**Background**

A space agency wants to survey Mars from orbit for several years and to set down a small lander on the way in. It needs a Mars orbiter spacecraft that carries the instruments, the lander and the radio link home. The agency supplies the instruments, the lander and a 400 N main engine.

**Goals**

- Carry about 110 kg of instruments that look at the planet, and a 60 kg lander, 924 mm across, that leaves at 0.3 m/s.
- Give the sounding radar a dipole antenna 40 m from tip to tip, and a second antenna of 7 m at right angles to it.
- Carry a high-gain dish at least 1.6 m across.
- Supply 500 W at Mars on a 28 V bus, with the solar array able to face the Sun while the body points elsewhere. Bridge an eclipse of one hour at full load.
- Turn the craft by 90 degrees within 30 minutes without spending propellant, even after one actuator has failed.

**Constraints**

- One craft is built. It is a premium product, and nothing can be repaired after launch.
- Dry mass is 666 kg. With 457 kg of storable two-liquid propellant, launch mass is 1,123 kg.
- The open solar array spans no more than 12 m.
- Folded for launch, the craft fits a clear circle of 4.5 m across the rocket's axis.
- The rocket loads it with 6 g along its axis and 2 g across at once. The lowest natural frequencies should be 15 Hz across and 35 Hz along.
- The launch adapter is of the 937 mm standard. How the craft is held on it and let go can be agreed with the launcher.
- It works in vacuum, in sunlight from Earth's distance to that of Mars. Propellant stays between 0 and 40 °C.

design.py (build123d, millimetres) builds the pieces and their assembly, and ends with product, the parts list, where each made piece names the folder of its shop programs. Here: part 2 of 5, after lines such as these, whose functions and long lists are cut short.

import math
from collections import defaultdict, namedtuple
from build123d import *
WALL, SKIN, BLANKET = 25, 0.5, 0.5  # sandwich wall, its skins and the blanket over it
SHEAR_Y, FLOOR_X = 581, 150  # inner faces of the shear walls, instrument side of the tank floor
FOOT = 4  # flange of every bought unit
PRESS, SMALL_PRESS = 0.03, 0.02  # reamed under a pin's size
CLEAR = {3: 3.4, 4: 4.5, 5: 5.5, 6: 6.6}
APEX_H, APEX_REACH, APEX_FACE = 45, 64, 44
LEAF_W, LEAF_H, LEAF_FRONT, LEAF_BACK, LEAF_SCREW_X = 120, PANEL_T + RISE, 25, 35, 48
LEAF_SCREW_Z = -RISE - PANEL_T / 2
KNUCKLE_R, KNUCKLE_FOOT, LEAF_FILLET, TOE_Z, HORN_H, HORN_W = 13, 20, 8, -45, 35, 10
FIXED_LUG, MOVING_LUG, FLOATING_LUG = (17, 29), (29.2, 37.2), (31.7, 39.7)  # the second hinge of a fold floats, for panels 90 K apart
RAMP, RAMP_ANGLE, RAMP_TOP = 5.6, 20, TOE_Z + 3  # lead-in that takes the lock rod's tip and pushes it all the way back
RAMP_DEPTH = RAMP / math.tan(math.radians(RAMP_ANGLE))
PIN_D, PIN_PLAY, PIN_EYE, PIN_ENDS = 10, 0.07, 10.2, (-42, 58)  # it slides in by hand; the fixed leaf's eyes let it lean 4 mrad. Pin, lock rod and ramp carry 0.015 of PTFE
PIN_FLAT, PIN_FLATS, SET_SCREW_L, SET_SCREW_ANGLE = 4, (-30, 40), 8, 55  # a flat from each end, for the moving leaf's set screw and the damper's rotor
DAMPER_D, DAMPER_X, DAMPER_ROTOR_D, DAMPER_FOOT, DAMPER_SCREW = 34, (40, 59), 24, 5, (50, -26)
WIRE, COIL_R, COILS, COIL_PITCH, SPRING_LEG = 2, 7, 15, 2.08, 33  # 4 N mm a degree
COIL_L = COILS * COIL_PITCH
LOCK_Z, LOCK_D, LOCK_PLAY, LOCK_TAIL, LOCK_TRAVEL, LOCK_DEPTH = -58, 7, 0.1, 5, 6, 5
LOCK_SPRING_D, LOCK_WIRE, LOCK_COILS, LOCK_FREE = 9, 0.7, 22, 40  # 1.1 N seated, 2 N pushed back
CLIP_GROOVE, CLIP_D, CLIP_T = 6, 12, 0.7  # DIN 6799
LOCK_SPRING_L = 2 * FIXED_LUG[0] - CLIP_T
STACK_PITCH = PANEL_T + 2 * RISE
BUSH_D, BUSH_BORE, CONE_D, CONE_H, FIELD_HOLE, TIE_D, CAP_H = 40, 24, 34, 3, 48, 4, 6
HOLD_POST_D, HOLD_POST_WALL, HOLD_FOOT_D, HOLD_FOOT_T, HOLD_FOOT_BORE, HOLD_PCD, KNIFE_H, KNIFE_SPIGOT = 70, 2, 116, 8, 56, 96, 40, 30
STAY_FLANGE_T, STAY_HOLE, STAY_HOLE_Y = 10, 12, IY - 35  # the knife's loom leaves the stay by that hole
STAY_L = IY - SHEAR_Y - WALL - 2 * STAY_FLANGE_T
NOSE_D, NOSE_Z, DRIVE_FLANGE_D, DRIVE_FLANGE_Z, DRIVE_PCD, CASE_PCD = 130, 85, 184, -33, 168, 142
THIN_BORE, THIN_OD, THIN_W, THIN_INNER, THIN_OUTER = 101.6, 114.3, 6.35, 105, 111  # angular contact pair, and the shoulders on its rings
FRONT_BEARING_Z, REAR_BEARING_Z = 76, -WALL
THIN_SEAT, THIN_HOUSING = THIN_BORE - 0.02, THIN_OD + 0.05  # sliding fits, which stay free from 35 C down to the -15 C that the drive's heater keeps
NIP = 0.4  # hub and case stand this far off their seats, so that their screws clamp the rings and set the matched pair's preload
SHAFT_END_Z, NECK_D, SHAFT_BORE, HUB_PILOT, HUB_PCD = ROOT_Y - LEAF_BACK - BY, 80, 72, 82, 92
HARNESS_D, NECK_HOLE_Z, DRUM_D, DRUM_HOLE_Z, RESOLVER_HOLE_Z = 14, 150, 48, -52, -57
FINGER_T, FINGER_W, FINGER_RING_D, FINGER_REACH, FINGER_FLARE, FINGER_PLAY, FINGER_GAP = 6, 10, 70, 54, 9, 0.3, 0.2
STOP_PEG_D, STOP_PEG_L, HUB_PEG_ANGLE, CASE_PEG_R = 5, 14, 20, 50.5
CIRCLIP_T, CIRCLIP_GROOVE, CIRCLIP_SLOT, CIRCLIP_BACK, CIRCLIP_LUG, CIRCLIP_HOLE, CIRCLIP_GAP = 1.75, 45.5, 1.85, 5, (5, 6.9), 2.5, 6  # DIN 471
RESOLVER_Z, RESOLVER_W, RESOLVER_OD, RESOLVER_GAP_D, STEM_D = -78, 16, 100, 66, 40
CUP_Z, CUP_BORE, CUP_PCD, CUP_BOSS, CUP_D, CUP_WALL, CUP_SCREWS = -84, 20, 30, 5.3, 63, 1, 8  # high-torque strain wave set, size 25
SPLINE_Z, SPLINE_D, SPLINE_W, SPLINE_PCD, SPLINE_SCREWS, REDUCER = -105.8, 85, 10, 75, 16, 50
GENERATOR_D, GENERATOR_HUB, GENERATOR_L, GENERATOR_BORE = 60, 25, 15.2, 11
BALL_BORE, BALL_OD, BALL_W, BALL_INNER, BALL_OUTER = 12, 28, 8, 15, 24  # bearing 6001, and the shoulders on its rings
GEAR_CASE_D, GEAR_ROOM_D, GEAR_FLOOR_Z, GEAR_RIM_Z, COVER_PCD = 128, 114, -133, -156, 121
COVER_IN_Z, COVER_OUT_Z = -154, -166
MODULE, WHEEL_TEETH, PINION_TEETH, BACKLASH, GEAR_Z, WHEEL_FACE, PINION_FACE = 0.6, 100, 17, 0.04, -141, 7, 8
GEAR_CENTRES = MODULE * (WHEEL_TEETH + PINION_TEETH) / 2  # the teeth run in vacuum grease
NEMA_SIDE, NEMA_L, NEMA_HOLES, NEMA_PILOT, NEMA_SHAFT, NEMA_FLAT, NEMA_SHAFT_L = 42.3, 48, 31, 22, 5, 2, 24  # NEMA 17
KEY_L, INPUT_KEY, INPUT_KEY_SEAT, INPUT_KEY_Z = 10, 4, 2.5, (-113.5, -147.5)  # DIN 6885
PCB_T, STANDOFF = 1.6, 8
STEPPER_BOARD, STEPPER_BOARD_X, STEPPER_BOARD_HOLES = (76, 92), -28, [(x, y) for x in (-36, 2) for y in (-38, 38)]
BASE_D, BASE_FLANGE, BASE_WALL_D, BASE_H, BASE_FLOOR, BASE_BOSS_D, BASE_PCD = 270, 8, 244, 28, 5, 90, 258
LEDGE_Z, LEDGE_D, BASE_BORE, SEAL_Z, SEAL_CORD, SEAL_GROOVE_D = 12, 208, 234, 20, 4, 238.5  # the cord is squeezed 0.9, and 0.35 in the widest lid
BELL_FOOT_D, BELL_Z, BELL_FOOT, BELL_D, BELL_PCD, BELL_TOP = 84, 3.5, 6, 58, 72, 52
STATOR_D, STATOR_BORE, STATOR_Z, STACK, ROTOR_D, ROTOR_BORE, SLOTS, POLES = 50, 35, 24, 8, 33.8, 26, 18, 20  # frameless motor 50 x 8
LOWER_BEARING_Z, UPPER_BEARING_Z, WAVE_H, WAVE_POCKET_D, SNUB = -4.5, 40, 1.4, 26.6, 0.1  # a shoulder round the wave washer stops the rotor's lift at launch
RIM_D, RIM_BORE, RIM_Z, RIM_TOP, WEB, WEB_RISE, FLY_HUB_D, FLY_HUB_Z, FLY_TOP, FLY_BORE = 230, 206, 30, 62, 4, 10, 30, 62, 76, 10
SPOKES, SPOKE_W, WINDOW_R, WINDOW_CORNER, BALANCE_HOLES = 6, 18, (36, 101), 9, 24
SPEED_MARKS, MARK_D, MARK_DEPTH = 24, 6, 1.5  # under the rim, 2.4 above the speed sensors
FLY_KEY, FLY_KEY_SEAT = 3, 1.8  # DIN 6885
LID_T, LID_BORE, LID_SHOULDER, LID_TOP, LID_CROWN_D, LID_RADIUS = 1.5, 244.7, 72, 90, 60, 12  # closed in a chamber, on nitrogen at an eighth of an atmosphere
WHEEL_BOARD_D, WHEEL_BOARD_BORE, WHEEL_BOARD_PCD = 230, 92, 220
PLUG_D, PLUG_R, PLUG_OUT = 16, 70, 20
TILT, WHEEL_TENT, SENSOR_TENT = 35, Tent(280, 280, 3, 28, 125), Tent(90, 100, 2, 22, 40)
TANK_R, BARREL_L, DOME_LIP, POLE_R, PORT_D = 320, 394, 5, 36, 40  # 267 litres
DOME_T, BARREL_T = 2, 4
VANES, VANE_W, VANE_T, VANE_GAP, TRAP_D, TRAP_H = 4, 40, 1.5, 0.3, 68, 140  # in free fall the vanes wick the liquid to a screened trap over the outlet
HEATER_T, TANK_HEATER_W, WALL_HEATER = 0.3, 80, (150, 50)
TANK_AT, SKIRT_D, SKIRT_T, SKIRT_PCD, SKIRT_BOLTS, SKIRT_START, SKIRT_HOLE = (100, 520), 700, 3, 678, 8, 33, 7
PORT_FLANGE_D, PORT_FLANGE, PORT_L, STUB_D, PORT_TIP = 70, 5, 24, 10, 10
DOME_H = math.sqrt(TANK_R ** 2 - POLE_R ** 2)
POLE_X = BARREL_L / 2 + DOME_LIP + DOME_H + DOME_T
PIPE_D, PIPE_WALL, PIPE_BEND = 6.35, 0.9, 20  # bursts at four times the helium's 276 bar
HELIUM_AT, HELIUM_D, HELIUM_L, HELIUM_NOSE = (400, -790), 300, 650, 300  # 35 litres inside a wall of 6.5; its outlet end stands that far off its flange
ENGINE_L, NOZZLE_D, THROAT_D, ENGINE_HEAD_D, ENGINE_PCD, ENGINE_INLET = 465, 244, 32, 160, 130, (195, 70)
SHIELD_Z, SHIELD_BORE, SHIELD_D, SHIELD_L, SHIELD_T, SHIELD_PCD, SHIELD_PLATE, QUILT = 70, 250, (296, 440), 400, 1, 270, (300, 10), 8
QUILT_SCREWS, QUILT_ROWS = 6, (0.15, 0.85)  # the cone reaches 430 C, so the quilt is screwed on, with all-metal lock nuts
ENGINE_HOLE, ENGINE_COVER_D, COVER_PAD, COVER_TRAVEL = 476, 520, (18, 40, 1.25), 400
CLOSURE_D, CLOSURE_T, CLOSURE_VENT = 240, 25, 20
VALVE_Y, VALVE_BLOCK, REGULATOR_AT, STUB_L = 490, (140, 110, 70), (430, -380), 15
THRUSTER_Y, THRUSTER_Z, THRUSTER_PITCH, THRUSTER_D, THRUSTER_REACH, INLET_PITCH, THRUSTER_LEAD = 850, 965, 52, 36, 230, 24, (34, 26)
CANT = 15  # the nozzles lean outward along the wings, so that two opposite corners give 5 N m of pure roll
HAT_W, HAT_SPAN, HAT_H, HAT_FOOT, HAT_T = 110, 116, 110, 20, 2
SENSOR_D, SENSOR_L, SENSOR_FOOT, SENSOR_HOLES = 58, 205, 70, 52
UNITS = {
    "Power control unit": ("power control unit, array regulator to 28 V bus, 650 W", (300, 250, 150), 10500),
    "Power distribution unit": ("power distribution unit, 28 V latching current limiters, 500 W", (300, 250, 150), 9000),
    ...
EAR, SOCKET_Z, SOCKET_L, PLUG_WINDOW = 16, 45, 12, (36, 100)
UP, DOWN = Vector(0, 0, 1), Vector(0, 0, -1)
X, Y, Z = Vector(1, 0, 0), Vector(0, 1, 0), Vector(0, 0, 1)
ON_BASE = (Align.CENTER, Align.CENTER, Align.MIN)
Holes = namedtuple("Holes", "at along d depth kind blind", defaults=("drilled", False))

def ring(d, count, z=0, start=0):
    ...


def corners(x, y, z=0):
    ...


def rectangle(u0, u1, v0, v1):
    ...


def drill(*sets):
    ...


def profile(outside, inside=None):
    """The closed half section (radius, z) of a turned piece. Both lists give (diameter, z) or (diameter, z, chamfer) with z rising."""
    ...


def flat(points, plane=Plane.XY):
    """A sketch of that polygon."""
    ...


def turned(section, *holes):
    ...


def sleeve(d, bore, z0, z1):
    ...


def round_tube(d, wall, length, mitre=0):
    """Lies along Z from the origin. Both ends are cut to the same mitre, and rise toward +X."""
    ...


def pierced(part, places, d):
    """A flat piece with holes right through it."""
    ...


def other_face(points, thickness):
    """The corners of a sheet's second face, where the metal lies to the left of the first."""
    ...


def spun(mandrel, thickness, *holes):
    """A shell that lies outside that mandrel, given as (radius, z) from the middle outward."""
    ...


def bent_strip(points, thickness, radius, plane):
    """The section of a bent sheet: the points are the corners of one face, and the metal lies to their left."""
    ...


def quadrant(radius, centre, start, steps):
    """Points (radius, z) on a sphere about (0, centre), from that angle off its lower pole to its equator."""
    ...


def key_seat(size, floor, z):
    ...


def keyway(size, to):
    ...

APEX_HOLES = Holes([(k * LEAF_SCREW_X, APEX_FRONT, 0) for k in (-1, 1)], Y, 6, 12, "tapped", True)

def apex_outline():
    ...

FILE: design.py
def make_yoke_apex():
    with BuildPart() as apex:
        extrude(flat(apex_outline()), APEX_H / 2, both=True)
        drill(APEX_HOLES)
    return apex.part


# ---------------------------------------------------------------- Hold-downs
CONE = [(CONE_D - 2 * CONE_H, -CONE_H), (CONE_D, 0)]
cup = lambda z: [(CONE_D + 0.2 - 2 * CONE_H - 1, z - CONE_H - 0.5), (CONE_D + 0.2, z)]
BUSH = profile([*CONE, (BUSH_D, 0, 0.5), (BUSH_D, STACK_PITCH, 0.5)], [(BUSH_BORE, -CONE_H), (BUSH_BORE, STACK_PITCH - CONE_H - 0.5), *cup(STACK_PITCH)])
HOLD_FOOT_HOLES = Holes(ring(HOLD_PCD, 6, HOLD_FOOT_T), DOWN, 7, HOLD_FOOT_T)
KNIFE_SPIGOT_D = HOLD_POST_D - 2 * HOLD_POST_WALL - 0.4
KNIFE_THREADS = [Holes([(k * KNIFE_SPIGOT_D / 2, 0, -KNIFE_SPIGOT / 2)], X * -k, 4, 9, "tapped", True) for k in (-1, 1)]


def make_bush():
    """Its cone points toward the wall when the wing is folded."""
    return turned(BUSH)


def make_tie_cap():
    return turned(profile([*CONE, (BUSH_D - 2, 0), (BUSH_D - 2, CAP_H, 3)]))


STAY_THREADS = Holes(ring(HOLD_PCD, 6, STAY_FLANGE_T), DOWN, 6, STAY_FLANGE_T, "tapped")
STAY_OUTLET = Holes([(0, HOLD_POST_D / 2, STAY_HOLE_Y - SHEAR_Y - WALL - STAY_FLANGE_T)], -Y, STAY_HOLE, 2 * HOLD_POST_WALL)


def post_flange(thickness, holes):
    return turned(profile([(HOLD_FOOT_D, 0), (HOLD_FOOT_D, thickness)], [(HOLD_FOOT_BORE, 0), (HOLD_FOOT_BORE, thickness)]), holes)


def make_hold_foot():
    return post_flange(HOLD_FOOT_T, HOLD_FOOT_HOLES)


def make_stay_flange():
    return post_flange(STAY_FLANGE_T, STAY_THREADS)


def make_stay():
    with BuildPart() as stay:
        add(round_tube(HOLD_POST_D, HOLD_POST_WALL, STAY_L))
        drill(STAY_OUTLET)
    return stay.part


def post_holes(length):
    return [Holes([(k * HOLD_POST_D / 2, 0, length - KNIFE_SPIGOT / 2)], X * -k, CLEAR[4], 2 * HOLD_POST_WALL) for k in (-1, 1)]


def make_post(length):
    with BuildPart() as post:
        add(round_tube(HOLD_POST_D, HOLD_POST_WALL, length))
        drill(*post_holes(length))
    return post.part


def make_knife():
    """Its origin lies on the post's end, in which it is bonded and screwed. The tie is anchored in its bore, between two heated blades."""
    return turned(profile([(KNIFE_SPIGOT_D, -KNIFE_SPIGOT, 1), (KNIFE_SPIGOT_D, 0), (HOLD_POST_D, 0), (HOLD_POST_D, CAP_H), (BUSH_D + 2, KNIFE_H)],
                          [(0, -KNIFE_SPIGOT), (0, 0), (TIE_D + 4, 0), (TIE_D + 4, KNIFE_H - CONE_H - 0.5), *cup(KNIFE_H)]), *KNIFE_THREADS)


# ---------------------------------------------------------------- Wing hinges
def lug_outline(side, toe, horn=False):
    """A lug seen along the pin. Its leaf's base lies at that side; toe is how far its lower front edge reaches past the axis."""
    with BuildSketch() as lug:
        front = [(-toe, TOE_Z)] if toe > KNUCKLE_R else []
        touch = lambda p, way: (Vector(*p).normalized() * KNUCKLE_R).rotate(Axis.Z, way * math.degrees(math.acos(KNUCKLE_R / math.hypot(*p))))
        a, b = touch((-toe, TOE_Z), -1), touch((KNUCKLE_FOOT, 0), 1)
        top = [(0, 0), (0, HORN_H), (HORN_W, HORN_H)] if horn else [(b.X, b.Y)]
        Circle(KNUCKLE_R)
        add(flat([(LEAF_BACK, 0), (LEAF_BACK, -LEAF_H), (-toe, -LEAF_H), *front, (a.X, a.Y), *top, (KNUCKLE_FOOT, 0)]))
        for corner in [(KNUCKLE_FOOT, 0), *[(0, KNUCKLE_R)] * horn]:
            fillet(lug.vertices().sort_by_distance(corner)[0], LEAF_FILLET if corner[1] or not horn else LEAF_FILLET - 1.5)
    return lug.sketch if side > 0 else mirror(lug.sketch, Plane.YZ)


def leaf_holes(side):
    """Screw holes, the hole for the spring's leg and the fixed leaf's thread for a damper, from the back."""
    return [Holes([(k * LEAF_SCREW_X, side * LEAF_BACK, LEAF_SCREW_Z) for k in (-1, 1)], Y * -side, CLEAR[6], LEAF_BACK - LEAF_FRONT),
            Holes([(side * COIL_L / 2, side * LEAF_BACK, -COIL_R)], Y * -side, WIRE + 0.5, LEAF_BACK - LEAF_FRONT),
            *[Holes([(DAMPER_SCREW[0], -LEAF_BACK, DAMPER_SCREW[1])], Y, 4, LEAF_BACK - LEAF_FRONT, "tapped")] * (side < 0)]


def leaf(side, lugs, outline, bores):
    with BuildPart() as body:
        with Locations((0, side * (LEAF_FRONT + LEAF_BACK) / 2, -LEAF_H / 2)):
            Box(LEAF_W, LEAF_BACK - LEAF_FRONT, LEAF_H)
        for x in (lugs[0], -lugs[1]):
            extrude(Plane.YZ.offset(x) * outline, lugs[1] - lugs[0], dir=X)
        drill(*leaf_holes(side), *bores)
    return body.part

FIXED_BORES = [Holes([(FIXED_LUG[1], 0, 0)], -X, PIN_EYE, 2 * FIXED_LUG[1], "reamed"), Holes([(FIXED_LUG[1], 0, LOCK_Z)], -X, LOCK_D, FIXED_LUG[1], "reamed"),
               Holes([(-FIXED_LUG[1], 0, LOCK_Z)], X, LOCK_TAIL + 0.3, FIXED_LUG[1])]
MOVING_BORES = [Holes([(MOVING_LUG[1], 0, 0)], -X, PIN_D, 2 * MOVING_LUG[1], "reamed"), Holes([(MOVING_LUG[1], 0, LOCK_Z)], -X, LOCK_D + 0.4, MOVING_LUG[1])]
FLOATING_BORES = [Holes([(FLOATING_LUG[1], 0, 0)], -X, PIN_D, 2 * FLOATING_LUG[1], "reamed")]
PIN_TURN = Rot(SET_SCREW_ANGLE, 0, 0)  # the pin's flats face the set screw, which a key reaches over the fixed leaf


def set_screw_thread(lugs):
    out = UP.rotate(Axis.X, SET_SCREW_ANGLE)
    return Holes([tuple(out * KNUCKLE_R - X * sum(lugs) / 2)], -out, 4, KNUCKLE_R - PIN_FLAT + 1, "tapped")


def make_fixed_leaf():
    return leaf(-1, FIXED_LUG, lug_outline(-1, KNUCKLE_R), FIXED_BORES)


def make_moving_leaf(horn=False):
    """Its toes stop on the fixed leaf when the wing is open. The root leaf's horns stop it at 90 degrees."""
    ramp = [(MOVING_LUG[0], -LEAF_FRONT), (MOVING_LUG[0] + RAMP, -LEAF_FRONT), (MOVING_LUG[0], RAMP_DEPTH - LEAF_FRONT)]
    outline = lug_outline(1, LEAF_FRONT, horn)
    with BuildPart() as moving:
        add(leaf(1, MOVING_LUG, outline, [*MOVING_BORES, set_screw_thread(MOVING_LUG)]))
        extrude(flat(ramp, Plane.XY.offset(RAMP_TOP)), LEAF_H, dir=DOWN, mode=Mode.SUBTRACT)
    return moving.part


def make_floating_leaf():
    return leaf(1, FLOATING_LUG, lug_outline(1, LEAF_FRONT), [*FLOATING_BORES, set_screw_thread(FLOATING_LUG)])


def hinge_pin_section(d=PIN_D - PIN_PLAY):
    return profile([(d, z, 1) for z in PIN_ENDS])


def make_hinge_pin():
    """Lies along Z, with its flats toward -X."""
    with BuildPart() as pin:
        revolve(flat(hinge_pin_section(), Plane.XZ), Axis.Z)
        for end, start in zip(PIN_ENDS, PIN_FLATS):
            extrude(flat(rectangle(-PIN_D, -PIN_FLAT, start, end), Plane.XZ), PIN_D, both=True, mode=Mode.SUBTRACT)
    return pin.part


DAMPER_HOLE = Holes([(DAMPER_SCREW[0], DAMPER_FOOT - LEAF_FRONT, DAMPER_SCREW[1])], -Y, CLEAR[4], DAMPER_FOOT)


def make_damper_case():
    """Drawn in the hinge's coordinates, with its foot on the fixed leaf."""
    x0, x1 = DAMPER_X
    foot = [(-LEAF_FRONT, -3), (-LEAF_FRONT, DAMPER_SCREW[1] - 6), (DAMPER_FOOT - LEAF_FRONT, DAMPER_SCREW[1] - 6), (DAMPER_FOOT - LEAF_FRONT, -16), (-12, -10), (-14, -3)]
    with BuildPart() as case:
        with BuildSketch(Plane.YZ.offset(x0)):
            Circle(DAMPER_D / 2)
            add(flat(foot))
            Circle(PIN_D / 2 + 0.5, mode=Mode.SUBTRACT)
        extrude(amount=x1 - x0)
        with BuildSketch(Plane.YZ.offset(x0 + 2)):
            Circle(DAMPER_ROTOR_D / 2 + 0.1)
        extrude(amount=x1 - x0 - 4, mode=Mode.SUBTRACT)
        drill(DAMPER_HOLE)
    return case.part


def make_damper_rotor():
    with BuildPart() as rotor:
        with BuildSketch(Plane.YZ.offset(DAMPER_X[0] + 2.1)):
            Circle(DAMPER_ROTOR_D / 2)
            add(d_section(PIN_D + 0.04, PIN_FLAT + 0.04), rotation=SET_SCREW_ANGLE, mode=Mode.SUBTRACT)
        extrude(amount=DAMPER_X[1] - DAMPER_X[0] - 4.2)
    return rotor.part


def make_torsion_spring(hand=1):
    with BuildPart() as spring:
        with BuildSketch(Plane.XZ):
            with Locations((COIL_R, COIL_L / 2)):
                Rectangle(WIRE + 0.02, COIL_L + WIRE + 0.02)
        revolve(axis=Axis.Z)
        with Locations(Plane((hand * COIL_R, 0, 0), z_dir=-Y), Plane((hand * COIL_R, 0, COIL_L), z_dir=Y)):
            Cylinder(WIRE / 2, SPRING_LEG, align=ON_BASE)
    return spring.part


LOCK_ROD = profile([(LOCK_TAIL, LOCK_TRAVEL - FIXED_LUG[1], 0.4), (LOCK_TAIL, LOCK_TRAVEL - FIXED_LUG[0]), (LOCK_D - LOCK_PLAY, LOCK_TRAVEL - FIXED_LUG[0], 0.2),
                    (LOCK_D - LOCK_PLAY, FIXED_LUG[0] - CLIP_T), (CLIP_GROOVE, FIXED_LUG[0] - CLIP_T), (CLIP_GROOVE, FIXED_LUG[0] + 0.05), (LOCK_D - LOCK_PLAY, FIXED_LUG[0] + 0.05),
                    (LOCK_D - LOCK_PLAY, MOVING_LUG[0] + LOCK_DEPTH, 2)])


def make_lock_rod():
    return turned(LOCK_ROD)


def make_lock_spring():
    return sleeve(LOCK_SPRING_D, LOCK_SPRING_D - 2 * LOCK_WIRE, 0, LOCK_SPRING_L)


# ---------------------------------------------------------------- Wing drive
LIP_Z = FRONT_BEARING_Z + THIN_W
DRIVE_HOUSING = profile([(DRIVE_FLANGE_D, DRIVE_FLANGE_Z, 0.5), (DRIVE_FLANGE_D, -WALL, 0.5), (NOSE_D, -WALL), (NOSE_D, NOSE_Z, 1)],
                        [(THIN_HOUSING, DRIVE_FLANGE_Z, 0.5), (THIN_HOUSING, LIP_Z), (THIN_OUTER, LIP_Z), (THIN_OUTER, NOSE_Z)])
HOUSING_HOLES = [Holes(ring(DRIVE_PCD, 6, DRIVE_FLANGE_Z), UP, CLEAR[5], -WALL - DRIVE_FLANGE_Z), Holes(ring(CASE_PCD, 6, DRIVE_FLANGE_Z, 30), UP, 4, -WALL - DRIVE_FLANGE_Z, "tapped")]
SPACER_Z = (REAR_BEARING_Z + THIN_W, FRONT_BEARING_Z)  # both are turned to one length
OUTER_SPACER = profile([(THIN_OD - 0.1, z, 0.3) for z in SPACER_Z], [(THIN_OUTER - 1, z) for z in SPACER_Z])
INNER_SPACER = profile([(THIN_INNER + 1, z) for z in SPACER_Z], [(THIN_BORE + 0.1, z, 0.3) for z in SPACER_Z])
SHAFT_START_Z = REAR_BEARING_Z + NIP
# The disc in front of the nose is the labyrinth.
OUTPUT_SHAFT = profile([(THIN_SEAT, SHAFT_START_Z, 0.5), (THIN_SEAT, LIP_Z), (THIN_INNER, LIP_Z), (THIN_INNER, NOSE_Z + 1), (NOSE_D - 4, NOSE_Z + 1), (NOSE_D - 4, NOSE_Z + 6, 1),
                        (NECK_D, NOSE_Z + 6), (NECK_D, SHAFT_END_Z - 12), (LEAF_W - 4, SHAFT_END_Z - 12), (LEAF_W - 4, SHAFT_END_Z, 1)],
                       [(HUB_PILOT, SHAFT_START_Z, 0.5), (HUB_PILOT, FRONT_BEARING_Z), (SHAFT_BORE, FRONT_BEARING_Z), (SHAFT_BORE, SHAFT_END_Z)])
SHAFT_HOLES = [Holes(ring(HUB_PCD, 6, SHAFT_START_Z, 30), UP, 4, 10, "tapped", True), Holes(ring(2 * LEAF_SCREW_X, 2, SHAFT_END_Z), DOWN, 6, 12, "tapped"),
               Holes([(0, NECK_D / 2, NECK_HOLE_Z)], -Y, HARNESS_D, 8)]
RESOLVER_TOP = RESOLVER_Z + RESOLVER_W
FINGER_Z, GROOVE_Z = DRIVE_FLANGE_Z - FINGER_GAP - FINGER_T, DRIVE_FLANGE_Z - 2 * FINGER_GAP - FINGER_T
FINGER_FLOAT = 2 * (HUB_PEG_ANGLE - math.degrees(math.asin((FINGER_W + STOP_PEG_D) / HUB_PCD)))
HUB_PEGS = [tuple((X * HUB_PCD / 2).rotate(Axis.Z, k * HUB_PEG_ANGLE) + UP * REAR_BEARING_Z) for k in (-1, 1)]
DRIVE_HUB = profile([(CUP_BORE - 0.02, CUP_Z - 3, 0.5), (CUP_BORE - 0.02, CUP_Z), (STEM_D - 0.04, CUP_Z, 0.5), (STEM_D - 0.04, RESOLVER_TOP), (DRUM_D, RESOLVER_TOP, 0.5),
                     (DRUM_D, GROOVE_Z - CIRCLIP_SLOT), (CIRCLIP_GROOVE, GROOVE_Z - CIRCLIP_SLOT), (CIRCLIP_GROOVE, GROOVE_Z), (DRUM_D, GROOVE_Z), (DRUM_D, DRIVE_FLANGE_Z),
                     (THIN_INNER, DRIVE_FLANGE_Z, 0.5), (THIN_INNER, REAR_BEARING_Z), (HUB_PILOT - 0.03, REAR_BEARING_Z), (HUB_PILOT - 0.03, REAR_BEARING_Z + 4, 0.5)],
                    [(0, CUP_Z - 3), (0, RESOLVER_TOP), (32, RESOLVER_TOP), (32, REAR_BEARING_Z + 4)])
HUB_HOLES = [Holes(ring(HUB_PCD, 6, DRIVE_FLANGE_Z, 30), UP, CLEAR[4], REAR_BEARING_Z - DRIVE_FLANGE_Z), Holes(ring(CUP_PCD, CUP_SCREWS, CUP_Z), UP, 6, 16.5, "tapped", True),
             Holes([(0, DRUM_D / 2, DRUM_HOLE_Z)], -Y, HARNESS_D, 14), Holes(HUB_PEGS, DOWN, STOP_PEG_D - SMALL_PRESS, REAR_BEARING_Z - DRIVE_FLANGE_Z, "reamed")]
CASE_FLANGE_Z, CASE_FLANGE_D, CASE_D, SPLINE_END_Z = DRIVE_FLANGE_Z - 9, CASE_PCD + 12, 120, SPLINE_Z - SPLINE_W
CASE_PEG_Z = (CASE_FLANGE_Z + DRIVE_FLANGE_Z - NIP) / 2
DRIVE_CASE = profile([(SPLINE_D + 11, SPLINE_Z - 4, 0.5), (SPLINE_D + 11, CUP_Z), (RESOLVER_OD + 10, CUP_Z, 1), (RESOLVER_OD + 10, RESOLVER_TOP - 4), (CASE_D, RESOLVER_TOP - 4, 1), (CASE_D, CASE_FLANGE_Z),
                      (CASE_FLANGE_D, CASE_FLANGE_Z, 0.5), (CASE_FLANGE_D, DRIVE_FLANGE_Z - NIP), (THIN_HOUSING - 0.03, DRIVE_FLANGE_Z - NIP), (THIN_HOUSING - 0.03, REAR_BEARING_Z, 0.3)],
                     [(SPLINE_D + 0.03, SPLINE_Z - 4, 0.5), (SPLINE_D + 0.03, SPLINE_Z), (CUP_D + 3, SPLINE_Z), (CUP_D + 3, RESOLVER_Z - 2), (RESOLVER_OD - 6, RESOLVER_Z - 2), (RESOLVER_OD - 6, RESOLVER_Z),
                      (RESOLVER_OD + 0.05, RESOLVER_Z), (RESOLVER_OD + 0.05, RESOLVER_TOP, 0.5), (THIN_OUTER, RESOLVER_TOP), (THIN_OUTER, REAR_BEARING_Z)])
CASE_HOLES = [Holes(ring(CASE_PCD, 6, DRIVE_FLANGE_Z - NIP, 30), DOWN, CLEAR[4], DRIVE_FLANGE_Z - NIP - CASE_FLANGE_Z), Holes(ring(SPLINE_PCD, SPLINE_SCREWS, SPLINE_Z), UP, 4, 10, "tapped", True),
              Holes([(0, CASE_D / 2, DRUM_HOLE_Z)], -Y, HARNESS_D, 8), Holes([(0, -CASE_D / 2, RESOLVER_HOLE_Z)], Y, 8, 8),
              Holes([(-CASE_FLANGE_D / 2, 0, CASE_PEG_Z)], X, STOP_PEG_D - SMALL_PRESS, CASE_FLANGE_D / 2 - CASE_PEG_R, "reamed")]
INPUT_BEARING_Z = (GEAR_FLOOR_Z, COVER_IN_Z - BALL_W)
GEAR_CASE = profile([(GEAR_CASE_D, GEAR_RIM_Z, 0.5), (GEAR_CASE_D, GEAR_FLOOR_Z + 5, 1), (SPLINE_D + 11, GEAR_FLOOR_Z + 5), (SPLINE_D + 11, SPLINE_END_Z + 4, 0.5)],
                    [(GEAR_ROOM_D, GEAR_RIM_Z, 0.5), (GEAR_ROOM_D, GEAR_FLOOR_Z), (BALL_OD, GEAR_FLOOR_Z, 0.5), (BALL_OD, GEAR_FLOOR_Z + BALL_W), (BALL_OUTER, GEAR_FLOOR_Z + BALL_W),
                     (BALL_OUTER, GEAR_FLOOR_Z + BALL_W + 2), (CUP_D + 3, GEAR_FLOOR_Z + BALL_W + 2), (CUP_D + 3, SPLINE_END_Z), (SPLINE_D + 0.03, SPLINE_END_Z), (SPLINE_D + 0.03, SPLINE_END_Z + 4, 0.5)])
GEAR_CASE_HOLES = [Holes(ring(SPLINE_PCD, SPLINE_SCREWS, GEAR_FLOOR_Z), UP, CLEAR[4], SPLINE_END_Z - GEAR_FLOOR_Z), Holes(ring(COVER_PCD, 6, GEAR_RIM_Z, 30), UP, 3, 8, "tapped", True)]
GEAR_COVER = profile([(GEAR_CASE_D, COVER_OUT_Z, 0.5), (GEAR_CASE_D, GEAR_RIM_Z), (GEAR_ROOM_D - 0.03, GEAR_RIM_Z), (GEAR_ROOM_D - 0.03, COVER_IN_Z, 0.3)],
                     [(0, COVER_OUT_Z), (0, COVER_IN_Z - BALL_W - 1.5), (BALL_OUTER, COVER_IN_Z - BALL_W - 1.5), (BALL_OUTER, COVER_IN_Z - BALL_W - 0.2), (BALL_OD, COVER_IN_Z - BALL_W - 0.2), (BALL_OD, COVER_IN_Z, 0.5)])
MOTOR_SCREWS = [(GEAR_CENTRES + x, y, COVER_IN_Z) for x, y, _ in corners(NEMA_HOLES / 2, NEMA_HOLES / 2)]
COVER_HOLES = [Holes(ring(COVER_PCD, 6, COVER_OUT_Z, 30), UP, CLEAR[3], GEAR_RIM_Z - COVER_OUT_Z), Holes(MOTOR_SCREWS, DOWN, CLEAR[3], COVER_IN_Z - COVER_OUT_Z),
               Holes([(GEAR_CENTRES, 0, COVER_IN_Z)], DOWN, NEMA_PILOT + 0.03, COVER_IN_Z - COVER_OUT_Z, "reamed"), Holes([(*p, COVER_OUT_Z) for p in STEPPER_BOARD_HOLES], UP, 3, COVER_IN_Z - COVER_OUT_Z, "tapped")]
INPUT_END_Z = SPLINE_Z - 0.2
INPUT_SHAFT = profile([(BALL_BORE, INPUT_BEARING_Z[1], 0.4), (BALL_BORE, GEAR_Z), (BALL_INNER, GEAR_Z), (BALL_INNER, GEAR_FLOOR_Z), (BALL_BORE, GEAR_FLOOR_Z), (BALL_BORE, SPLINE_Z - GENERATOR_L),
                       (GENERATOR_BORE - 0.02, SPLINE_Z - GENERATOR_L), (GENERATOR_BORE - 0.02, INPUT_END_Z, 0.4)])
INPUT_THREAD = Holes([(0, 0, INPUT_END_Z)], DOWN, 4, 10, "tapped", True)
INPUT_KEY_FLOORS = [d / 2 - INPUT_KEY_SEAT for d in (GENERATOR_BORE, BALL_BORE)]
WHEEL_BLANK = profile([(BALL_INNER + 1, COVER_IN_Z), (BALL_INNER + 1, COVER_IN_Z + 1), (24, COVER_IN_Z + 1), (24, GEAR_Z - WHEEL_FACE), (MODULE * (WHEEL_TEETH + 2), GEAR_Z - WHEEL_FACE), (MODULE * (WHEEL_TEETH + 2), GEAR_Z)],
                      [(BALL_BORE + 0.02, COVER_IN_Z, 0.3), (BALL_BORE + 0.02, GEAR_Z, 0.3)])
WHEEL_KEYWAY = BALL_BORE / 2 + 1.8
PINION_BORE, PINION_FLAT = NEMA_SHAFT + 0.08, NEMA_FLAT + 0.04  # with room for retaining compound
PINION_BLANK = profile([(MODULE * (PINION_TEETH + 2), GEAR_Z - PINION_FACE), (MODULE * (PINION_TEETH + 2), GEAR_Z)], [(4, GEAR_Z - PINION_FACE), (4, GEAR_Z)])


def make_drive_housing():
    return turned(DRIVE_HOUSING, *HOUSING_HOLES)


def make_outer_spacer():
    return turned(OUTER_SPACER)


def make_inner_spacer():
    return turned(INNER_SPACER)


def make_output_shaft():
    return turned(OUTPUT_SHAFT, *SHAFT_HOLES)


def make_drive_hub():
    return turned(DRIVE_HUB, *HUB_HOLES)


def make_drive_case():
    return turned(DRIVE_CASE, *CASE_HOLES)


def make_stop_finger():
    """Its tip flares, so that each flank lies flat along the case's peg."""
    slope, inset = math.tan(math.radians(FINGER_FLARE)), STOP_PEG_D / 2 / math.cos(math.radians(FINGER_FLARE))
    flank = [(0, FINGER_W / 2), ((FINGER_W / 2 + inset) / slope, FINGER_W / 2), (FINGER_REACH, FINGER_REACH * slope - inset)]
    with BuildPart() as finger:
        with BuildSketch():
            Circle(FINGER_RING_D / 2)
            add(flat(flank + [(x, -y) for x, y in flank[::-1]]))
            Circle((DRUM_D + FINGER_PLAY) / 2, mode=Mode.SUBTRACT)
        extrude(amount=FINGER_T)
    return finger.part


def make_gear_case():
    return turned(GEAR_CASE, *GEAR_CASE_HOLES)


def make_gear_cover():
    return turned(GEAR_COVER, *COVER_HOLES)


def make_input_shaft():
    with BuildPart() as shaft:
        add(turned(INPUT_SHAFT, INPUT_THREAD))
        for floor, z in zip(INPUT_KEY_FLOORS, INPUT_KEY_Z):
            extrude(key_seat(INPUT_KEY, floor, z), INPUT_KEY, dir=Y, mode=Mode.SUBTRACT)
    return shaft.part


def involute_teeth(count, z):
    """A spur gear's outline, 20 degree pressure angle, with a tooth on +X."""
    pitch, involute = MODULE * count / 2, lambda a: math.tan(a) - a
    base, root, tip = pitch * math.cos(math.radians(20)), pitch - 1.25 * MODULE, pitch + MODULE
    half = lambda r: (math.pi * MODULE / 2 - BACKLASH) / (2 * pitch) + involute(math.radians(20)) - involute(math.acos(min(base / r, 1)))
    radii = [root + (tip - root) * k / (4 if count < 40 else 2) for k in range(5 if count < 40 else 3)]
    flank = [(r, -half(r)) for r in radii] + [(r, half(r)) for r in radii[::-1]]
    return flat([(r * math.cos(a + math.tau * k / count), r * math.sin(a + math.tau * k / count)) for k in range(count) for r, a in flank], Plane.XY.offset(z))


def make_spur_wheel():
    with BuildPart() as wheel:
        revolve(flat(WHEEL_BLANK, Plane.XZ), Axis.Z)
        extrude(involute_teeth(WHEEL_TEETH, GEAR_Z), GEAR_Z - COVER_IN_Z, dir=DOWN, mode=Mode.INTERSECT)
        keyway(INPUT_KEY, WHEEL_KEYWAY)
    return wheel.part


def d_section(d, to_flat):
    with BuildSketch() as section:
        Circle(d / 2)
        with Locations((0, to_flat)):
            Rectangle(d, d, align=(Align.CENTER, Align.MIN), mode=Mode.SUBTRACT)
    return section.sketch


def make_pinion():
    with BuildPart() as pinion:
        extrude(involute_teeth(PINION_TEETH, GEAR_Z), PINION_FACE, dir=DOWN)
        extrude(Pos(0, 0, GEAR_Z) * d_section(PINION_BORE, PINION_FLAT), PINION_FACE, dir=DOWN, mode=Mode.SUBTRACT)
    return pinion.part


def make_circular_spline():
    return turned(profile([(SPLINE_D, SPLINE_END_Z, 0.8), (SPLINE_D, SPLINE_Z, 0.8)], [(CUP_D + 0.6, SPLINE_END_Z), (CUP_D + 0.6, SPLINE_Z)]), Holes(ring(SPLINE_PCD, SPLINE_SCREWS, SPLINE_Z), DOWN, CLEAR[4], SPLINE_W))


def make_flexspline():
    boss_z, bore = CUP_Z - CUP_BOSS, CUP_D - 2 * CUP_WALL
    return turned(profile([(CUP_D, SPLINE_END_Z), (CUP_D, CUP_Z - 0.4, 2.6), (STEM_D, CUP_Z - 0.4), (STEM_D, CUP_Z)],
                          [(bore, SPLINE_END_Z), (bore, CUP_Z - 1.2, 2.2), (STEM_D, CUP_Z - 1.2), (STEM_D, boss_z), (CUP_BORE, boss_z), (CUP_BORE, CUP_Z)]), Holes(ring(CUP_PCD, CUP_SCREWS, CUP_Z), DOWN, CLEAR[6], CUP_BOSS))


def make_wave_generator():
    z0, face = SPLINE_Z - GENERATOR_L, SPLINE_END_Z + 0.3
    race = [(GENERATOR_D - 11, face), (GENERATOR_D - 11, face + 4), (GENERATOR_D - 4, face + 4), (GENERATOR_D - 4, face)]
    with BuildPart() as plug:
        add(turned(profile([(GENERATOR_HUB, z0), (GENERATOR_HUB, face), *race, (GENERATOR_D, face), (GENERATOR_D, SPLINE_Z)], [(GENERATOR_BORE, z0), (GENERATOR_BORE, SPLINE_Z)])))
        keyway(INPUT_KEY, GENERATOR_BORE / 2 + 1.8)
    return plug.part


def make_resolver_stator():
    return sleeve(RESOLVER_OD, RESOLVER_GAP_D + 1, RESOLVER_Z, RESOLVER_TOP)


def make_resolver_rotor():
    return sleeve(RESOLVER_GAP_D, STEM_D, RESOLVER_Z, RESOLVER_TOP)


NEMA_THREADS = Holes(corners(NEMA_HOLES / 2, NEMA_HOLES / 2), DOWN, 3, 4.5, "tapped")


def make_stepper_stator():
    with BuildPart() as motor:
        Box(NEMA_SIDE, NEMA_SIDE, NEMA_L, align=(Align.CENTER, Align.CENTER, Align.MAX))
        chamfer(motor.edges().filter_by(Axis.Z), 4.5)
        with Locations((0, 0, -NEMA_L / 2)):  # the lamination stack lies back from the end caps
            Box(2 * NEMA_SIDE, 2 * NEMA_SIDE, NEMA_L - 17, mode=Mode.SUBTRACT)
            Box(NEMA_SIDE - 0.6, NEMA_SIDE - 10, NEMA_L - 17)
            Box(NEMA_SIDE - 10, NEMA_SIDE - 0.6, NEMA_L - 17)
        Cylinder(NEMA_PILOT / 2, 2, align=ON_BASE)
        drill(NEMA_THREADS, Holes([(0, 0, 2)], DOWN, NEMA_SHAFT + 0.2, NEMA_L - 2))
    return motor.part


def make_stepper_shaft():
    with BuildPart() as shaft:
        revolve(flat(profile([(NEMA_SHAFT, 4.2 - NEMA_L), (NEMA_SHAFT, NEMA_SHAFT_L, 0.3)]), Plane.XZ), Axis.Z)
        with Locations((0, NEMA_FLAT, NEMA_SHAFT_L)):
            Box(NEMA_SHAFT, NEMA_SHAFT, 15, align=(Align.CENTER, Align.MIN, Align.MAX), mode=Mode.SUBTRACT)
    return shaft.part


STEPPER_PCB_HOLES = [(STEPPER_BOARD_X - x, y) for x, y in STEPPER_BOARD_HOLES]


def make_stepper_board():
    with BuildPart() as board:
        with BuildSketch():
            Rectangle(*STEPPER_BOARD)
            with Locations(*STEPPER_PCB_HOLES):
                Circle(1.6, mode=Mode.SUBTRACT)
        extrude(amount=PCB_T)
    return board.part


# ---------------------------------------------------------------- Reaction wheel
SEAL_W = 5.4
WHEEL_BASE = profile([(BASE_BOSS_D, -9, 0.5), (BASE_BOSS_D, 0), (BASE_D, 0, 0.5), (BASE_D, BASE_FLANGE, 0.5), (BASE_WALL_D, BASE_FLANGE), (BASE_WALL_D, SEAL_Z - SEAL_W / 2), (SEAL_GROOVE_D, SEAL_Z - SEAL_W / 2),
                      (SEAL_GROOVE_D, SEAL_Z + SEAL_W / 2), (BASE_WALL_D, SEAL_Z + SEAL_W / 2), (BASE_WALL_D, BASE_H, 1)],
                     [(0, -9), (0, LOWER_BEARING_Z - 1.5), (BALL_OUTER, LOWER_BEARING_Z - 1.5), (BALL_OUTER, LOWER_BEARING_Z), (BALL_OD, LOWER_BEARING_Z), (BALL_OD, BELL_Z, 0.5), (BELL_FOOT_D, BELL_Z),
                      (BELL_FOOT_D, BASE_FLOOR, 0.3), (LEDGE_D, BASE_FLOOR), (LEDGE_D, LEDGE_Z), (BASE_BORE, LEDGE_Z), (BASE_BORE, BASE_H)])
BASE_HOLES = [Holes(ring(BASE_PCD, 4, BASE_FLANGE, 45), DOWN, 5, BASE_FLANGE, "tapped"), Holes(ring(BASE_PCD, 6, BASE_FLANGE), DOWN, 3, BASE_FLANGE, "tapped"),
              Holes(ring(BELL_PCD, 4, BELL_Z, 45), DOWN, 4, 7.5, "tapped", True), Holes(ring(WHEEL_BOARD_PCD, 4, LEDGE_Z), DOWN, 3, 7.5, "tapped", True), Holes([(0, PLUG_R, BASE_FLOOR)], DOWN, PLUG_D + 0.1, BASE_FLOOR)]
WAVE_Z = UPPER_BEARING_Z + BALL_W
MOTOR_BELL = profile([(BELL_FOOT_D - 0.03, BELL_Z, 0.3), (BELL_FOOT_D - 0.03, BELL_Z + BELL_FOOT, 0.5), (BELL_D, BELL_Z + BELL_FOOT), (BELL_D, UPPER_BEARING_Z + 2), (BALL_OD + 10, BELL_TOP)],
                     [(STATOR_D + 0.05, BELL_Z, 0.5), (STATOR_D + 0.05, STATOR_Z + STACK), (STATOR_D - 2.4, STATOR_Z + STACK), (STATOR_D - 2.4, UPPER_BEARING_Z - 1), (BALL_OD + 0.02, UPPER_BEARING_Z - 1, 0.5),
                      (BALL_OD + 0.02, WAVE_Z + SNUB), (WAVE_POCKET_D, WAVE_Z + SNUB), (WAVE_POCKET_D, WAVE_Z + WAVE_H), (BALL_OUTER - 2, WAVE_Z + WAVE_H), (BALL_OUTER - 2, BELL_TOP)])
BELL_HOLES = [Holes(ring(BELL_PCD, 4, BELL_Z + BELL_FOOT, 45), DOWN, CLEAR[4], BELL_FOOT), Holes([(BELL_D / 2, 0, 16)], -X, 7, 6)]
ROTOR_Z = (STATOR_Z - 2, STATOR_Z + STACK + 2)
# The shaft's wide middle shields both bearings.
WHEEL_SHAFT = profile([(BALL_BORE, LOWER_BEARING_Z, 0.4), (BALL_BORE, BELL_Z), (BALL_INNER, BELL_Z), (BALL_INNER, BELL_Z + 0.4), (ROTOR_BORE - 0.04, BELL_Z + 0.4, 0.4), (ROTOR_BORE - 0.04, ROTOR_Z[1]),
                       (ROTOR_BORE + 1, ROTOR_Z[1]), (ROTOR_BORE + 1, UPPER_BEARING_Z - 0.4, 0.4), (BALL_INNER, UPPER_BEARING_Z - 0.4), (BALL_INNER, UPPER_BEARING_Z), (BALL_BORE, UPPER_BEARING_Z),
                       (BALL_BORE, FLY_HUB_Z - 0.2, 0.4), (FLY_BORE - 0.02, FLY_HUB_Z - 0.2), (FLY_BORE - 0.02, FLY_TOP - 0.2, 0.4)])
WHEEL_SPACER = profile([(BALL_INNER + 1, z) for z in (WAVE_Z, FLY_HUB_Z)], [(BALL_BORE + 0.1, z, 0.3) for z in (WAVE_Z, FLY_HUB_Z)])
WHEEL_THREAD = Holes([(0, 0, FLY_TOP - 0.2)], DOWN, 4, 10, "tapped", True)
FLY_KEY_Z, FLY_KEY_FLOOR, FLY_KEYWAY = (FLY_HUB_Z + FLY_TOP) / 2, FLY_BORE / 2 - FLY_KEY_SEAT, FLY_BORE / 2 + 1.4

FLYWHEEL = profile([(RIM_D, RIM_Z, 0.5), (RIM_D, RIM_TOP, 0.5), (RIM_BORE, RIM_TOP), (FLY_HUB_D + 10, RIM_TOP + WEB_RISE), (FLY_HUB_D, FLY_TOP)],
                   [(RIM_BORE, RIM_Z, 0.5), (RIM_BORE, RIM_TOP - WEB), (2 * WINDOW_R[0] - 8, FLY_HUB_Z), (FLY_BORE, FLY_HUB_Z, 0.3), (FLY_BORE, FLY_TOP, 0.3)])
BALANCE = Holes(ring((RIM_D + RIM_BORE) / 2, BALANCE_HOLES, RIM_TOP), DOWN, 3, 5, "tapped", True)
MARKS = Holes(ring((RIM_D + RIM_BORE) / 2, SPEED_MARKS, RIM_Z), UP, MARK_D, MARK_DEPTH, blind=True)
SPOKE_HOLES = Holes(ring(sum(WINDOW_R), SPOKES, FLY_TOP), DOWN, CLEAR[6], FLY_TOP - RIM_TOP + WEB)  # the wheel is screwed down by them for milling and balancing
LID_HOLES = Holes(ring(BASE_PCD, 6, BASE_FLANGE + LID_T), DOWN, CLEAR[3], LID_T)
LID_LINE = [(0, LID_TOP), (LID_CROWN_D / 2, LID_TOP), (LID_BORE / 2, LID_SHOULDER), (LID_BORE / 2, BASE_FLANGE), (BASE_D / 2, BASE_FLANGE)]
LID_RADII = (LID_RADIUS, LID_RADIUS, 2.4)


def make_wheel_base():
    return turned(WHEEL_BASE, *BASE_HOLES)


def make_motor_bell():
    return turned(MOTOR_BELL, *BELL_HOLES)


def make_wheel_shaft():
    with BuildPart() as shaft:
        add(turned(WHEEL_SHAFT, WHEEL_THREAD))
        extrude(key_seat(FLY_KEY, FLY_KEY_FLOOR, FLY_KEY_Z), FLY_KEY, dir=Y, mode=Mode.SUBTRACT)
    return shaft.part


def make_wheel_spacer():
    return turned(WHEEL_SPACER)


def flywheel_windows():
    with BuildSketch() as windows:
        Circle(WINDOW_R[1])
        Circle(WINDOW_R[0], mode=Mode.SUBTRACT)
        with PolarLocations(0, SPOKES):
            Rectangle(RIM_D, SPOKE_W, align=(Align.MIN, Align.CENTER), mode=Mode.SUBTRACT)
        fillet(windows.vertices(), WINDOW_CORNER)
    return windows.sketch


def make_flywheel():
    with BuildPart() as wheel:
        add(turned(FLYWHEEL, BALANCE, MARKS, SPOKE_HOLES))
        with Locations(*[Vector(at) + UP * MARK_DEPTH for at in MARKS.at]):  # the drill's point turns the sensors' light aside
            Cone(MARK_D / 2, 0, 0.3 * MARK_D, align=ON_BASE, mode=Mode.SUBTRACT)
        extrude(flywheel_windows(), FLY_TOP, dir=UP, mode=Mode.SUBTRACT)
        keyway(FLY_KEY, FLY_KEYWAY)
    return wheel.part


def make_wheel_lid():
    with BuildPart() as lid:
        revolve(bent_strip(LID_LINE, LID_T, LID_RADII, Plane.XZ), Axis.Z)
        drill(LID_HOLES)
    return lid.part


def make_wheel_seal():
    with BuildPart() as seal:
        with BuildSketch(Plane.XZ):
            with Locations(((SEAL_GROOVE_D + SEAL_CORD) / 2, SEAL_Z)):
                Circle(SEAL_CORD / 2)
        revolve(axis=Axis.Z)
    return seal.part


def make_wheel_stator():
    coil, inner, top = STATOR_D - 3.2, STATOR_BORE + 2.6, STATOR_Z + STACK
    with BuildPart() as stator:
        add(turned(profile([(coil, STATOR_Z - 4, 1.2), (coil, STATOR_Z), (STATOR_D, STATOR_Z), (STATOR_D, top), (coil, top), (coil, top + 4, 1.2)],
                           [(inner, STATOR_Z - 4, 1.2), (inner, STATOR_Z), (STATOR_BORE, STATOR_Z), (STATOR_BORE, top), (inner, top), (inner, top + 4, 1.2)])))
        with Locations((0, 0, STATOR_Z)), PolarLocations(STATOR_BORE / 2, SLOTS):
            Box(2.4, 1.2, STACK, align=ON_BASE, mode=Mode.SUBTRACT)
    return stator.part


def make_wheel_rotor():
    with BuildPart() as rotor:
        add(sleeve(ROTOR_D, ROTOR_BORE, *ROTOR_Z))
        with Locations((0, 0, ROTOR_Z[0])), PolarLocations(ROTOR_D / 2, POLES):
            Box(4.2, 0.5, ROTOR_Z[1] - ROTOR_Z[0], align=ON_BASE, mode=Mode.SUBTRACT)
    return rotor.part


def make_wave_washer():
    return sleeve(WAVE_POCKET_D - 0.2, 23, 0, WAVE_H)


def make_feedthrough():
    return turned(profile([(PLUG_D + 6, -PLUG_OUT, 1), (PLUG_D + 6, 0), (PLUG_D, 0), (PLUG_D, BASE_FLOOR + 1)]))


WHEEL_PCB_WAY = 10  # hole for the leads of the feed-through


def make_wheel_board():
    with BuildPart() as board:
        with BuildSketch():
            Circle(WHEEL_BOARD_D / 2)
            Circle(WHEEL_BOARD_BORE / 2, mode=Mode.SUBTRACT)
            with PolarLocations(WHEEL_BOARD_PCD / 2, 4):
                Circle(1.6, mode=Mode.SUBTRACT)
            with Locations((0, PLUG_R)):
                Circle(WHEEL_PCB_WAY / 2, mode=Mode.SUBTRACT)
        extrude(amount=PCB_T)
    return board.part


# ---------------------------------------------------------------- Brackets
def tent_line(tent):
    """Underside of a slanted bracket, from the back foot to the front one; the origin lies under the middle of the slope."""
    run, rise = tent.slope * math.cos(math.radians(TILT)), tent.slope * math.sin(math.radians(TILT))
    back = -run / 2 - rise * math.tan(math.radians(TILT))
    return [(back - tent.foot, 0), (back, 0), (-run / 2, rise), (run / 2, 0), (run / 2 + tent.foot, 0)]


def tent_seat(tent):
    return Pos(0, 0, tent_line(tent)[2][1] / 2) * Rot(0, TILT, 0) * Pos(0, 0, tent.thickness)


def tent_feet(tent):
    line = tent_line(tent)
    return [(x, k * tent.screw_y, tent.thickness) for x in (line[0][0] + 8, line[-1][0] - 8) for k in (-1, 1)]


def tent_bracket(tent, holes):
    with BuildPart() as bracket:
        extrude(bent_strip(tent_line(tent), tent.thickness, 1.5 * tent.thickness, Plane.XZ), tent.width / 2, both=True)
        drill(Holes(tent_feet(tent), DOWN, CLEAR[5], tent.thickness))
        for x, y, d in holes:
            with Locations(tent_seat(tent) * Pos(x, y)):
                Hole(d / 2, tent.thickness)
    return bracket.part


def make_wheel_bracket():
    return tent_bracket(WHEEL_TENT, [(0, 0, BASE_BOSS_D + 2), (0, PLUG_R, PLUG_D + 10), *((x, y, CLEAR[5]) for x, y, _ in BASE_HOLES[0].at)])


SENSOR_THREADS = Holes([(0, k * SENSOR_HOLES / 2, 0) for k in (-1, 1)], UP, 5, 10, "tapped")


def make_sensor_bracket():
    return tent_bracket(SENSOR_TENT, [(0, 0, 16), *((x, y, CLEAR[5]) for x, y, _ in SENSOR_THREADS.at)])


HAT_FEET = corners(HAT_W / 2 - 15, HAT_SPAN / 2 + HAT_T + HAT_FOOT - 7, HAT_T)
THRUSTER_THREADS = Holes([(0, k * 28, HAT_H) for k in (-1, 1)], DOWN, 5, 10, "tapped")


def make_thruster_bracket():
    half = [(HAT_SPAN / 2, HAT_H), (HAT_SPAN / 2, 0), (HAT_SPAN / 2 + HAT_T + HAT_FOOT, 0)]
    with BuildPart() as hat:
        extrude(bent_strip([(-y, z) for y, z in half[::-1]] + half, HAT_T, HAT_T, Plane.YZ), HAT_W / 2, both=True)
        drill(Holes(HAT_FEET, DOWN, CLEAR[5], HAT_T), Holes(THRUSTER_THREADS.at, UP, CLEAR[5], HAT_T), Holes(ring(THRUSTER_PITCH, 2, HAT_H), UP, THRUSTER_D + 4, HAT_T))
    return hat.part


# ---------------------------------------------------------------- Propulsion
def stubs(places, way):
    """Pipe stubs whose ends lie at those places, and point that way. Their tips have the pipe's size, for an orbital butt weld."""
    stub = turned(profile([(PIPE_D, 0), (PIPE_D, PORT_TIP), (STUB_D, PORT_TIP + 2), (STUB_D, STUB_L)]))
    add([Plane(at, z_dir=-way).location * stub for at in places])
    drill(Holes(places, -way, PIPE_D - 2 * PIPE_WALL, STUB_L))


THRUSTER_INLETS = [(0, k * INLET_PITCH / 2, 40) for k in (-1, 1)]


def make_thruster_pair():
    reach = THRUSTER_REACH - HAT_H
    nozzle = profile([(30, -8), (30, 35), (16, 50), (16, 58), (THRUSTER_D - 6, 85), (THRUSTER_D, reach)], [(0, -8), (0, 30), (5, 30), (5, 56), (THRUSTER_D - 8, 85), (THRUSTER_D - 2, reach)])
    with BuildPart() as pair:
        with BuildSketch(Plane.XY.offset(HAT_H)):
            RectangleRounded(HAT_W - 20, 74, 15)
        extrude(amount=THRUSTER_INLETS[0][2] + STUB_L - HAT_H)
        add([Pos(k * THRUSTER_PITCH / 2, 0, HAT_H) * Rot(0, CANT, 0) * turned(nozzle) for k in (-1, 1)])
        stubs(THRUSTER_INLETS, DOWN)
        drill(THRUSTER_THREADS)
    return pair.part


ENGINE_THREADS = Holes(ring(ENGINE_PCD, 4, 0, 45), UP, 5, 14, "tapped")
SHIELD_THREADS = Holes(ring(SHIELD_PCD, 6, SHIELD_Z, 30), DOWN, 5, SHIELD_PLATE[1], "tapped")
ENGINE_INLETS = [(k * ENGINE_INLET[0], 0, ENGINE_INLET[1]) for k in (-1, 1)]


def make_engine():
    bell = [(THROAT_D + (NOZZLE_D - THROAT_D) * (1 - (1 - k / 6) ** 1.7), 165 + (ENGINE_L - 165) * k / 6) for k in range(7)]
    plate = [(110, SHIELD_Z - SHIELD_PLATE[1]), (SHIELD_PLATE[0], SHIELD_Z - SHIELD_PLATE[1]), (SHIELD_PLATE[0], SHIELD_Z), (66, SHIELD_Z)]
    with BuildPart() as engine:
        revolve(flat(profile([(ENGINE_HEAD_D, 0), (ENGINE_HEAD_D, 18), (110, 18), *plate, (66, 135), *bell], [(0, 0), (0, 72), (58, 72), (58, 132), *((d - 4, z) for d, z in bell)]), Plane.XZ), Axis.Z)
        with Locations((0, 0, ENGINE_INLET[1] - STUB_L - 16)):
            Box(2 * ENGINE_INLET[0] + 30, 36, 32)  # the two flow valves
        stubs(ENGINE_INLETS, UP)
        drill(ENGINE_THREADS, SHIELD_THREADS)
    return engine.part


SHIELD_LINE, SHIELD_RADIUS = [(SHIELD_BORE / 2, 0), (SHIELD_D[0] / 2, 0), (SHIELD_D[1] / 2, SHIELD_L)], 5
SHIELD_HOLES = Holes(ring(SHIELD_PCD, 6, 0, 30), DOWN, CLEAR[5], SHIELD_T)
SHIELD_LEAN = math.degrees(math.atan2((SHIELD_D[1] - SHIELD_D[0]) / 2, SHIELD_L))
# On the cone's inner face, with Z pointing out through the quilt.
QUILT_PLACES = [Rot(0, 0, (k + row / 2) * 360 / QUILT_SCREWS) * Pos((SHIELD_D[0] + (SHIELD_D[1] - SHIELD_D[0]) * share) / 2, 0, SHIELD_L * share) * Rot(0, 90 + SHIELD_LEAN, 0)
                for row, share in enumerate(QUILT_ROWS) for k in range(QUILT_SCREWS)]


def quilt_holes(height, depth):
    return [Holes([tuple((place * Pos(0, 0, height)).position)], place.position - (place * Pos(UP)).position, CLEAR[4], depth) for place in QUILT_PLACES]


def make_heat_shield():
    """Its origin lies on the inner face of its flange."""
    with BuildPart() as shield:
        revolve(bent_strip(SHIELD_LINE[::-1], SHIELD_T, SHIELD_RADIUS, Plane.XZ), Axis.Z)
        drill(SHIELD_HOLES, *quilt_holes(SHIELD_T, 2 * SHIELD_T))
    return shield.part


def make_shield_quilt():
    start, end = (Vector(*p) for p in SHIELD_LINE[1:])
    line = [tuple(end - (end - start).normalized() * 2)[:2], tuple(start + (end - start).normalized() * 2 * SHIELD_RADIUS)[:2]]
    return turned(other_face(line, SHIELD_T + 0.05) + other_face(line, SHIELD_T + QUILT)[::-1], *quilt_holes(SHIELD_T + QUILT, QUILT + SHIELD_T))


def make_engine_cover():
    return turned(profile([(ENGINE_COVER_D, 0), (ENGINE_COVER_D, SKIN)]))


def make_nozzle_plug():
    return pierced(turned(profile([(CLOSURE_D, 0), (CLOSURE_D, CLOSURE_T)])), ring(CLOSURE_D, 4), CLOSURE_VENT)


def make_cover_pad():
    with BuildPart() as pad:
        Box(*COVER_PAD, align=ON_BASE)
    return pad.part


DOME_MANDREL = [(PORT_D / 2, 0), *quadrant(TANK_R, DOME_H, math.asin(POLE_R / TANK_R), 20), (TANK_R, DOME_H + DOME_LIP)]


def make_tank_dome():
    """Its pole lies at the origin, on the inner face."""
    return spun(DOME_MANDREL, DOME_T)


def make_tank_barrel():
    return sleeve(2 * (TANK_R + BARREL_T), 2 * TANK_R, 0, BARREL_L)


def make_tank_vane():
    """It stands on the barrel and follows both domes to their poles, with the tank's axis along its Y."""
    half = [(r, z - POLE_X + DOME_T) for r, z in DOME_MANDREL[1:-1]]
    wall = half + [(r, -z) for r, z in half[::-1]]
    outer, inner = (other_face(wall, inset) for inset in (VANE_GAP, VANE_GAP + VANE_W))
    outer[len(half):len(half)] = [(TANK_R, k * (BARREL_L / 2 - DOME_LIP)) for k in (-1, 1)]
    with BuildPart() as vane:
        extrude(flat(outer + [(max(r, POLE_R), z) for r, z in inner[::-1]]), VANE_T, dir=UP)
    return vane.part


def make_trap():
    """A can of fine screen, which keeps half a litre of liquid over the outlet."""
    return turned(profile([(TRAP_D, 0), (TRAP_D, TRAP_H, 4)], [(PORT_D + 2, 0), (PORT_D + 2, 2), (TRAP_D - 3, 2), (TRAP_D - 3, TRAP_H - 6), (0, TRAP_H - 6), (0, TRAP_H)]))


def make_tank_heater():
    bore = 2 * (TANK_R + BARREL_T) + 0.1
    return sleeve(bore + 2 * HEATER_T, bore, 0, TANK_HEATER_W)


def make_wall_heater():
    with BuildPart() as foil:
        Box(*WALL_HEATER, HEATER_T, align=ON_BASE)
    return foil.part


SKIRT_HOLES = Holes(ring(SKIRT_PCD, SKIRT_BOLTS, SKIRT_T, SKIRT_START), DOWN, SKIRT_HOLE, SKIRT_T)


def make_tank_skirt():
    bore = 2 * (TANK_R + BARREL_T) + 0.4
    return turned(profile([(SKIRT_D, 0), (SKIRT_D, SKIRT_T)], [(bore, 0), (bore, SKIRT_T)]), SKIRT_HOLES)


TANK_PORT = profile([(PORT_D - 0.6, -3, 0.5), (PORT_D - 0.6, 0), (PORT_FLANGE_D, 0), (PORT_FLANGE_D, PORT_FLANGE, 1), (STUB_D + 10, PORT_FLANGE), (STUB_D, PORT_FLANGE + 5),
                     (STUB_D, PORT_L - PORT_TIP - 2), (PIPE_D, PORT_L - PORT_TIP), (PIPE_D, PORT_L)], [(4.5, -3), (4.5, PORT_L)])  # its tip has the pipe's wall, for a butt weld


def make_tank_port():
    return turned(TANK_PORT)


HELIUM_FEET = ring(HELIUM_D + 34, 4, FOOT, 45)
HELIUM_OUTLET = (0, 0, HELIUM_NOSE + STUB_L - 1)


def make_helium_tank():
    with BuildPart() as tank:
        end = quadrant(HELIUM_D / 2, (HELIUM_D - HELIUM_L) / 2, 0, 10)
        revolve(flat(end + [(r, -z) for r, z in end[::-1]], Plane.XZ.shift_origin((0, 0, HELIUM_NOSE - HELIUM_L / 2))), Axis.Z)
        Cylinder(HELIUM_D / 2 + 26, FOOT, align=ON_BASE)
        stubs([HELIUM_OUTLET], UP)
        drill(Holes(HELIUM_FEET, DOWN, CLEAR[5], FOOT))
    return tank.part


def unit_feet(size):
    return corners(size[0] / 2 - 12, size[1] / 2 + EAR / 2, FOOT)


def unit_case(size):
    """The case of a bought unit: foot flange, chamfered top, and a socket on its +X side."""
    w, h, tall = size
    with BuildPart() as case:
        Box(w, h, tall, align=ON_BASE)
        chamfer(case.edges().group_by(Axis.Z)[-1], min(w, h) / 20)
        Box(w, h + 2 * EAR, FOOT, align=ON_BASE)
        with BuildSketch(Plane.YZ.offset(w / 2)):
            with Locations((0, SOCKET_Z)):
                SlotOverall(min(max(66, 0.4 * h), h - 10), 16)
        extrude(amount=SOCKET_L)
        drill(Holes(unit_feet(size), DOWN, CLEAR[5], FOOT))
    return case.part


def make_unit(name):
    return unit_case(UNITS[name][1])


VALVE_TOP = VALVE_BLOCK[2] + STUB_L
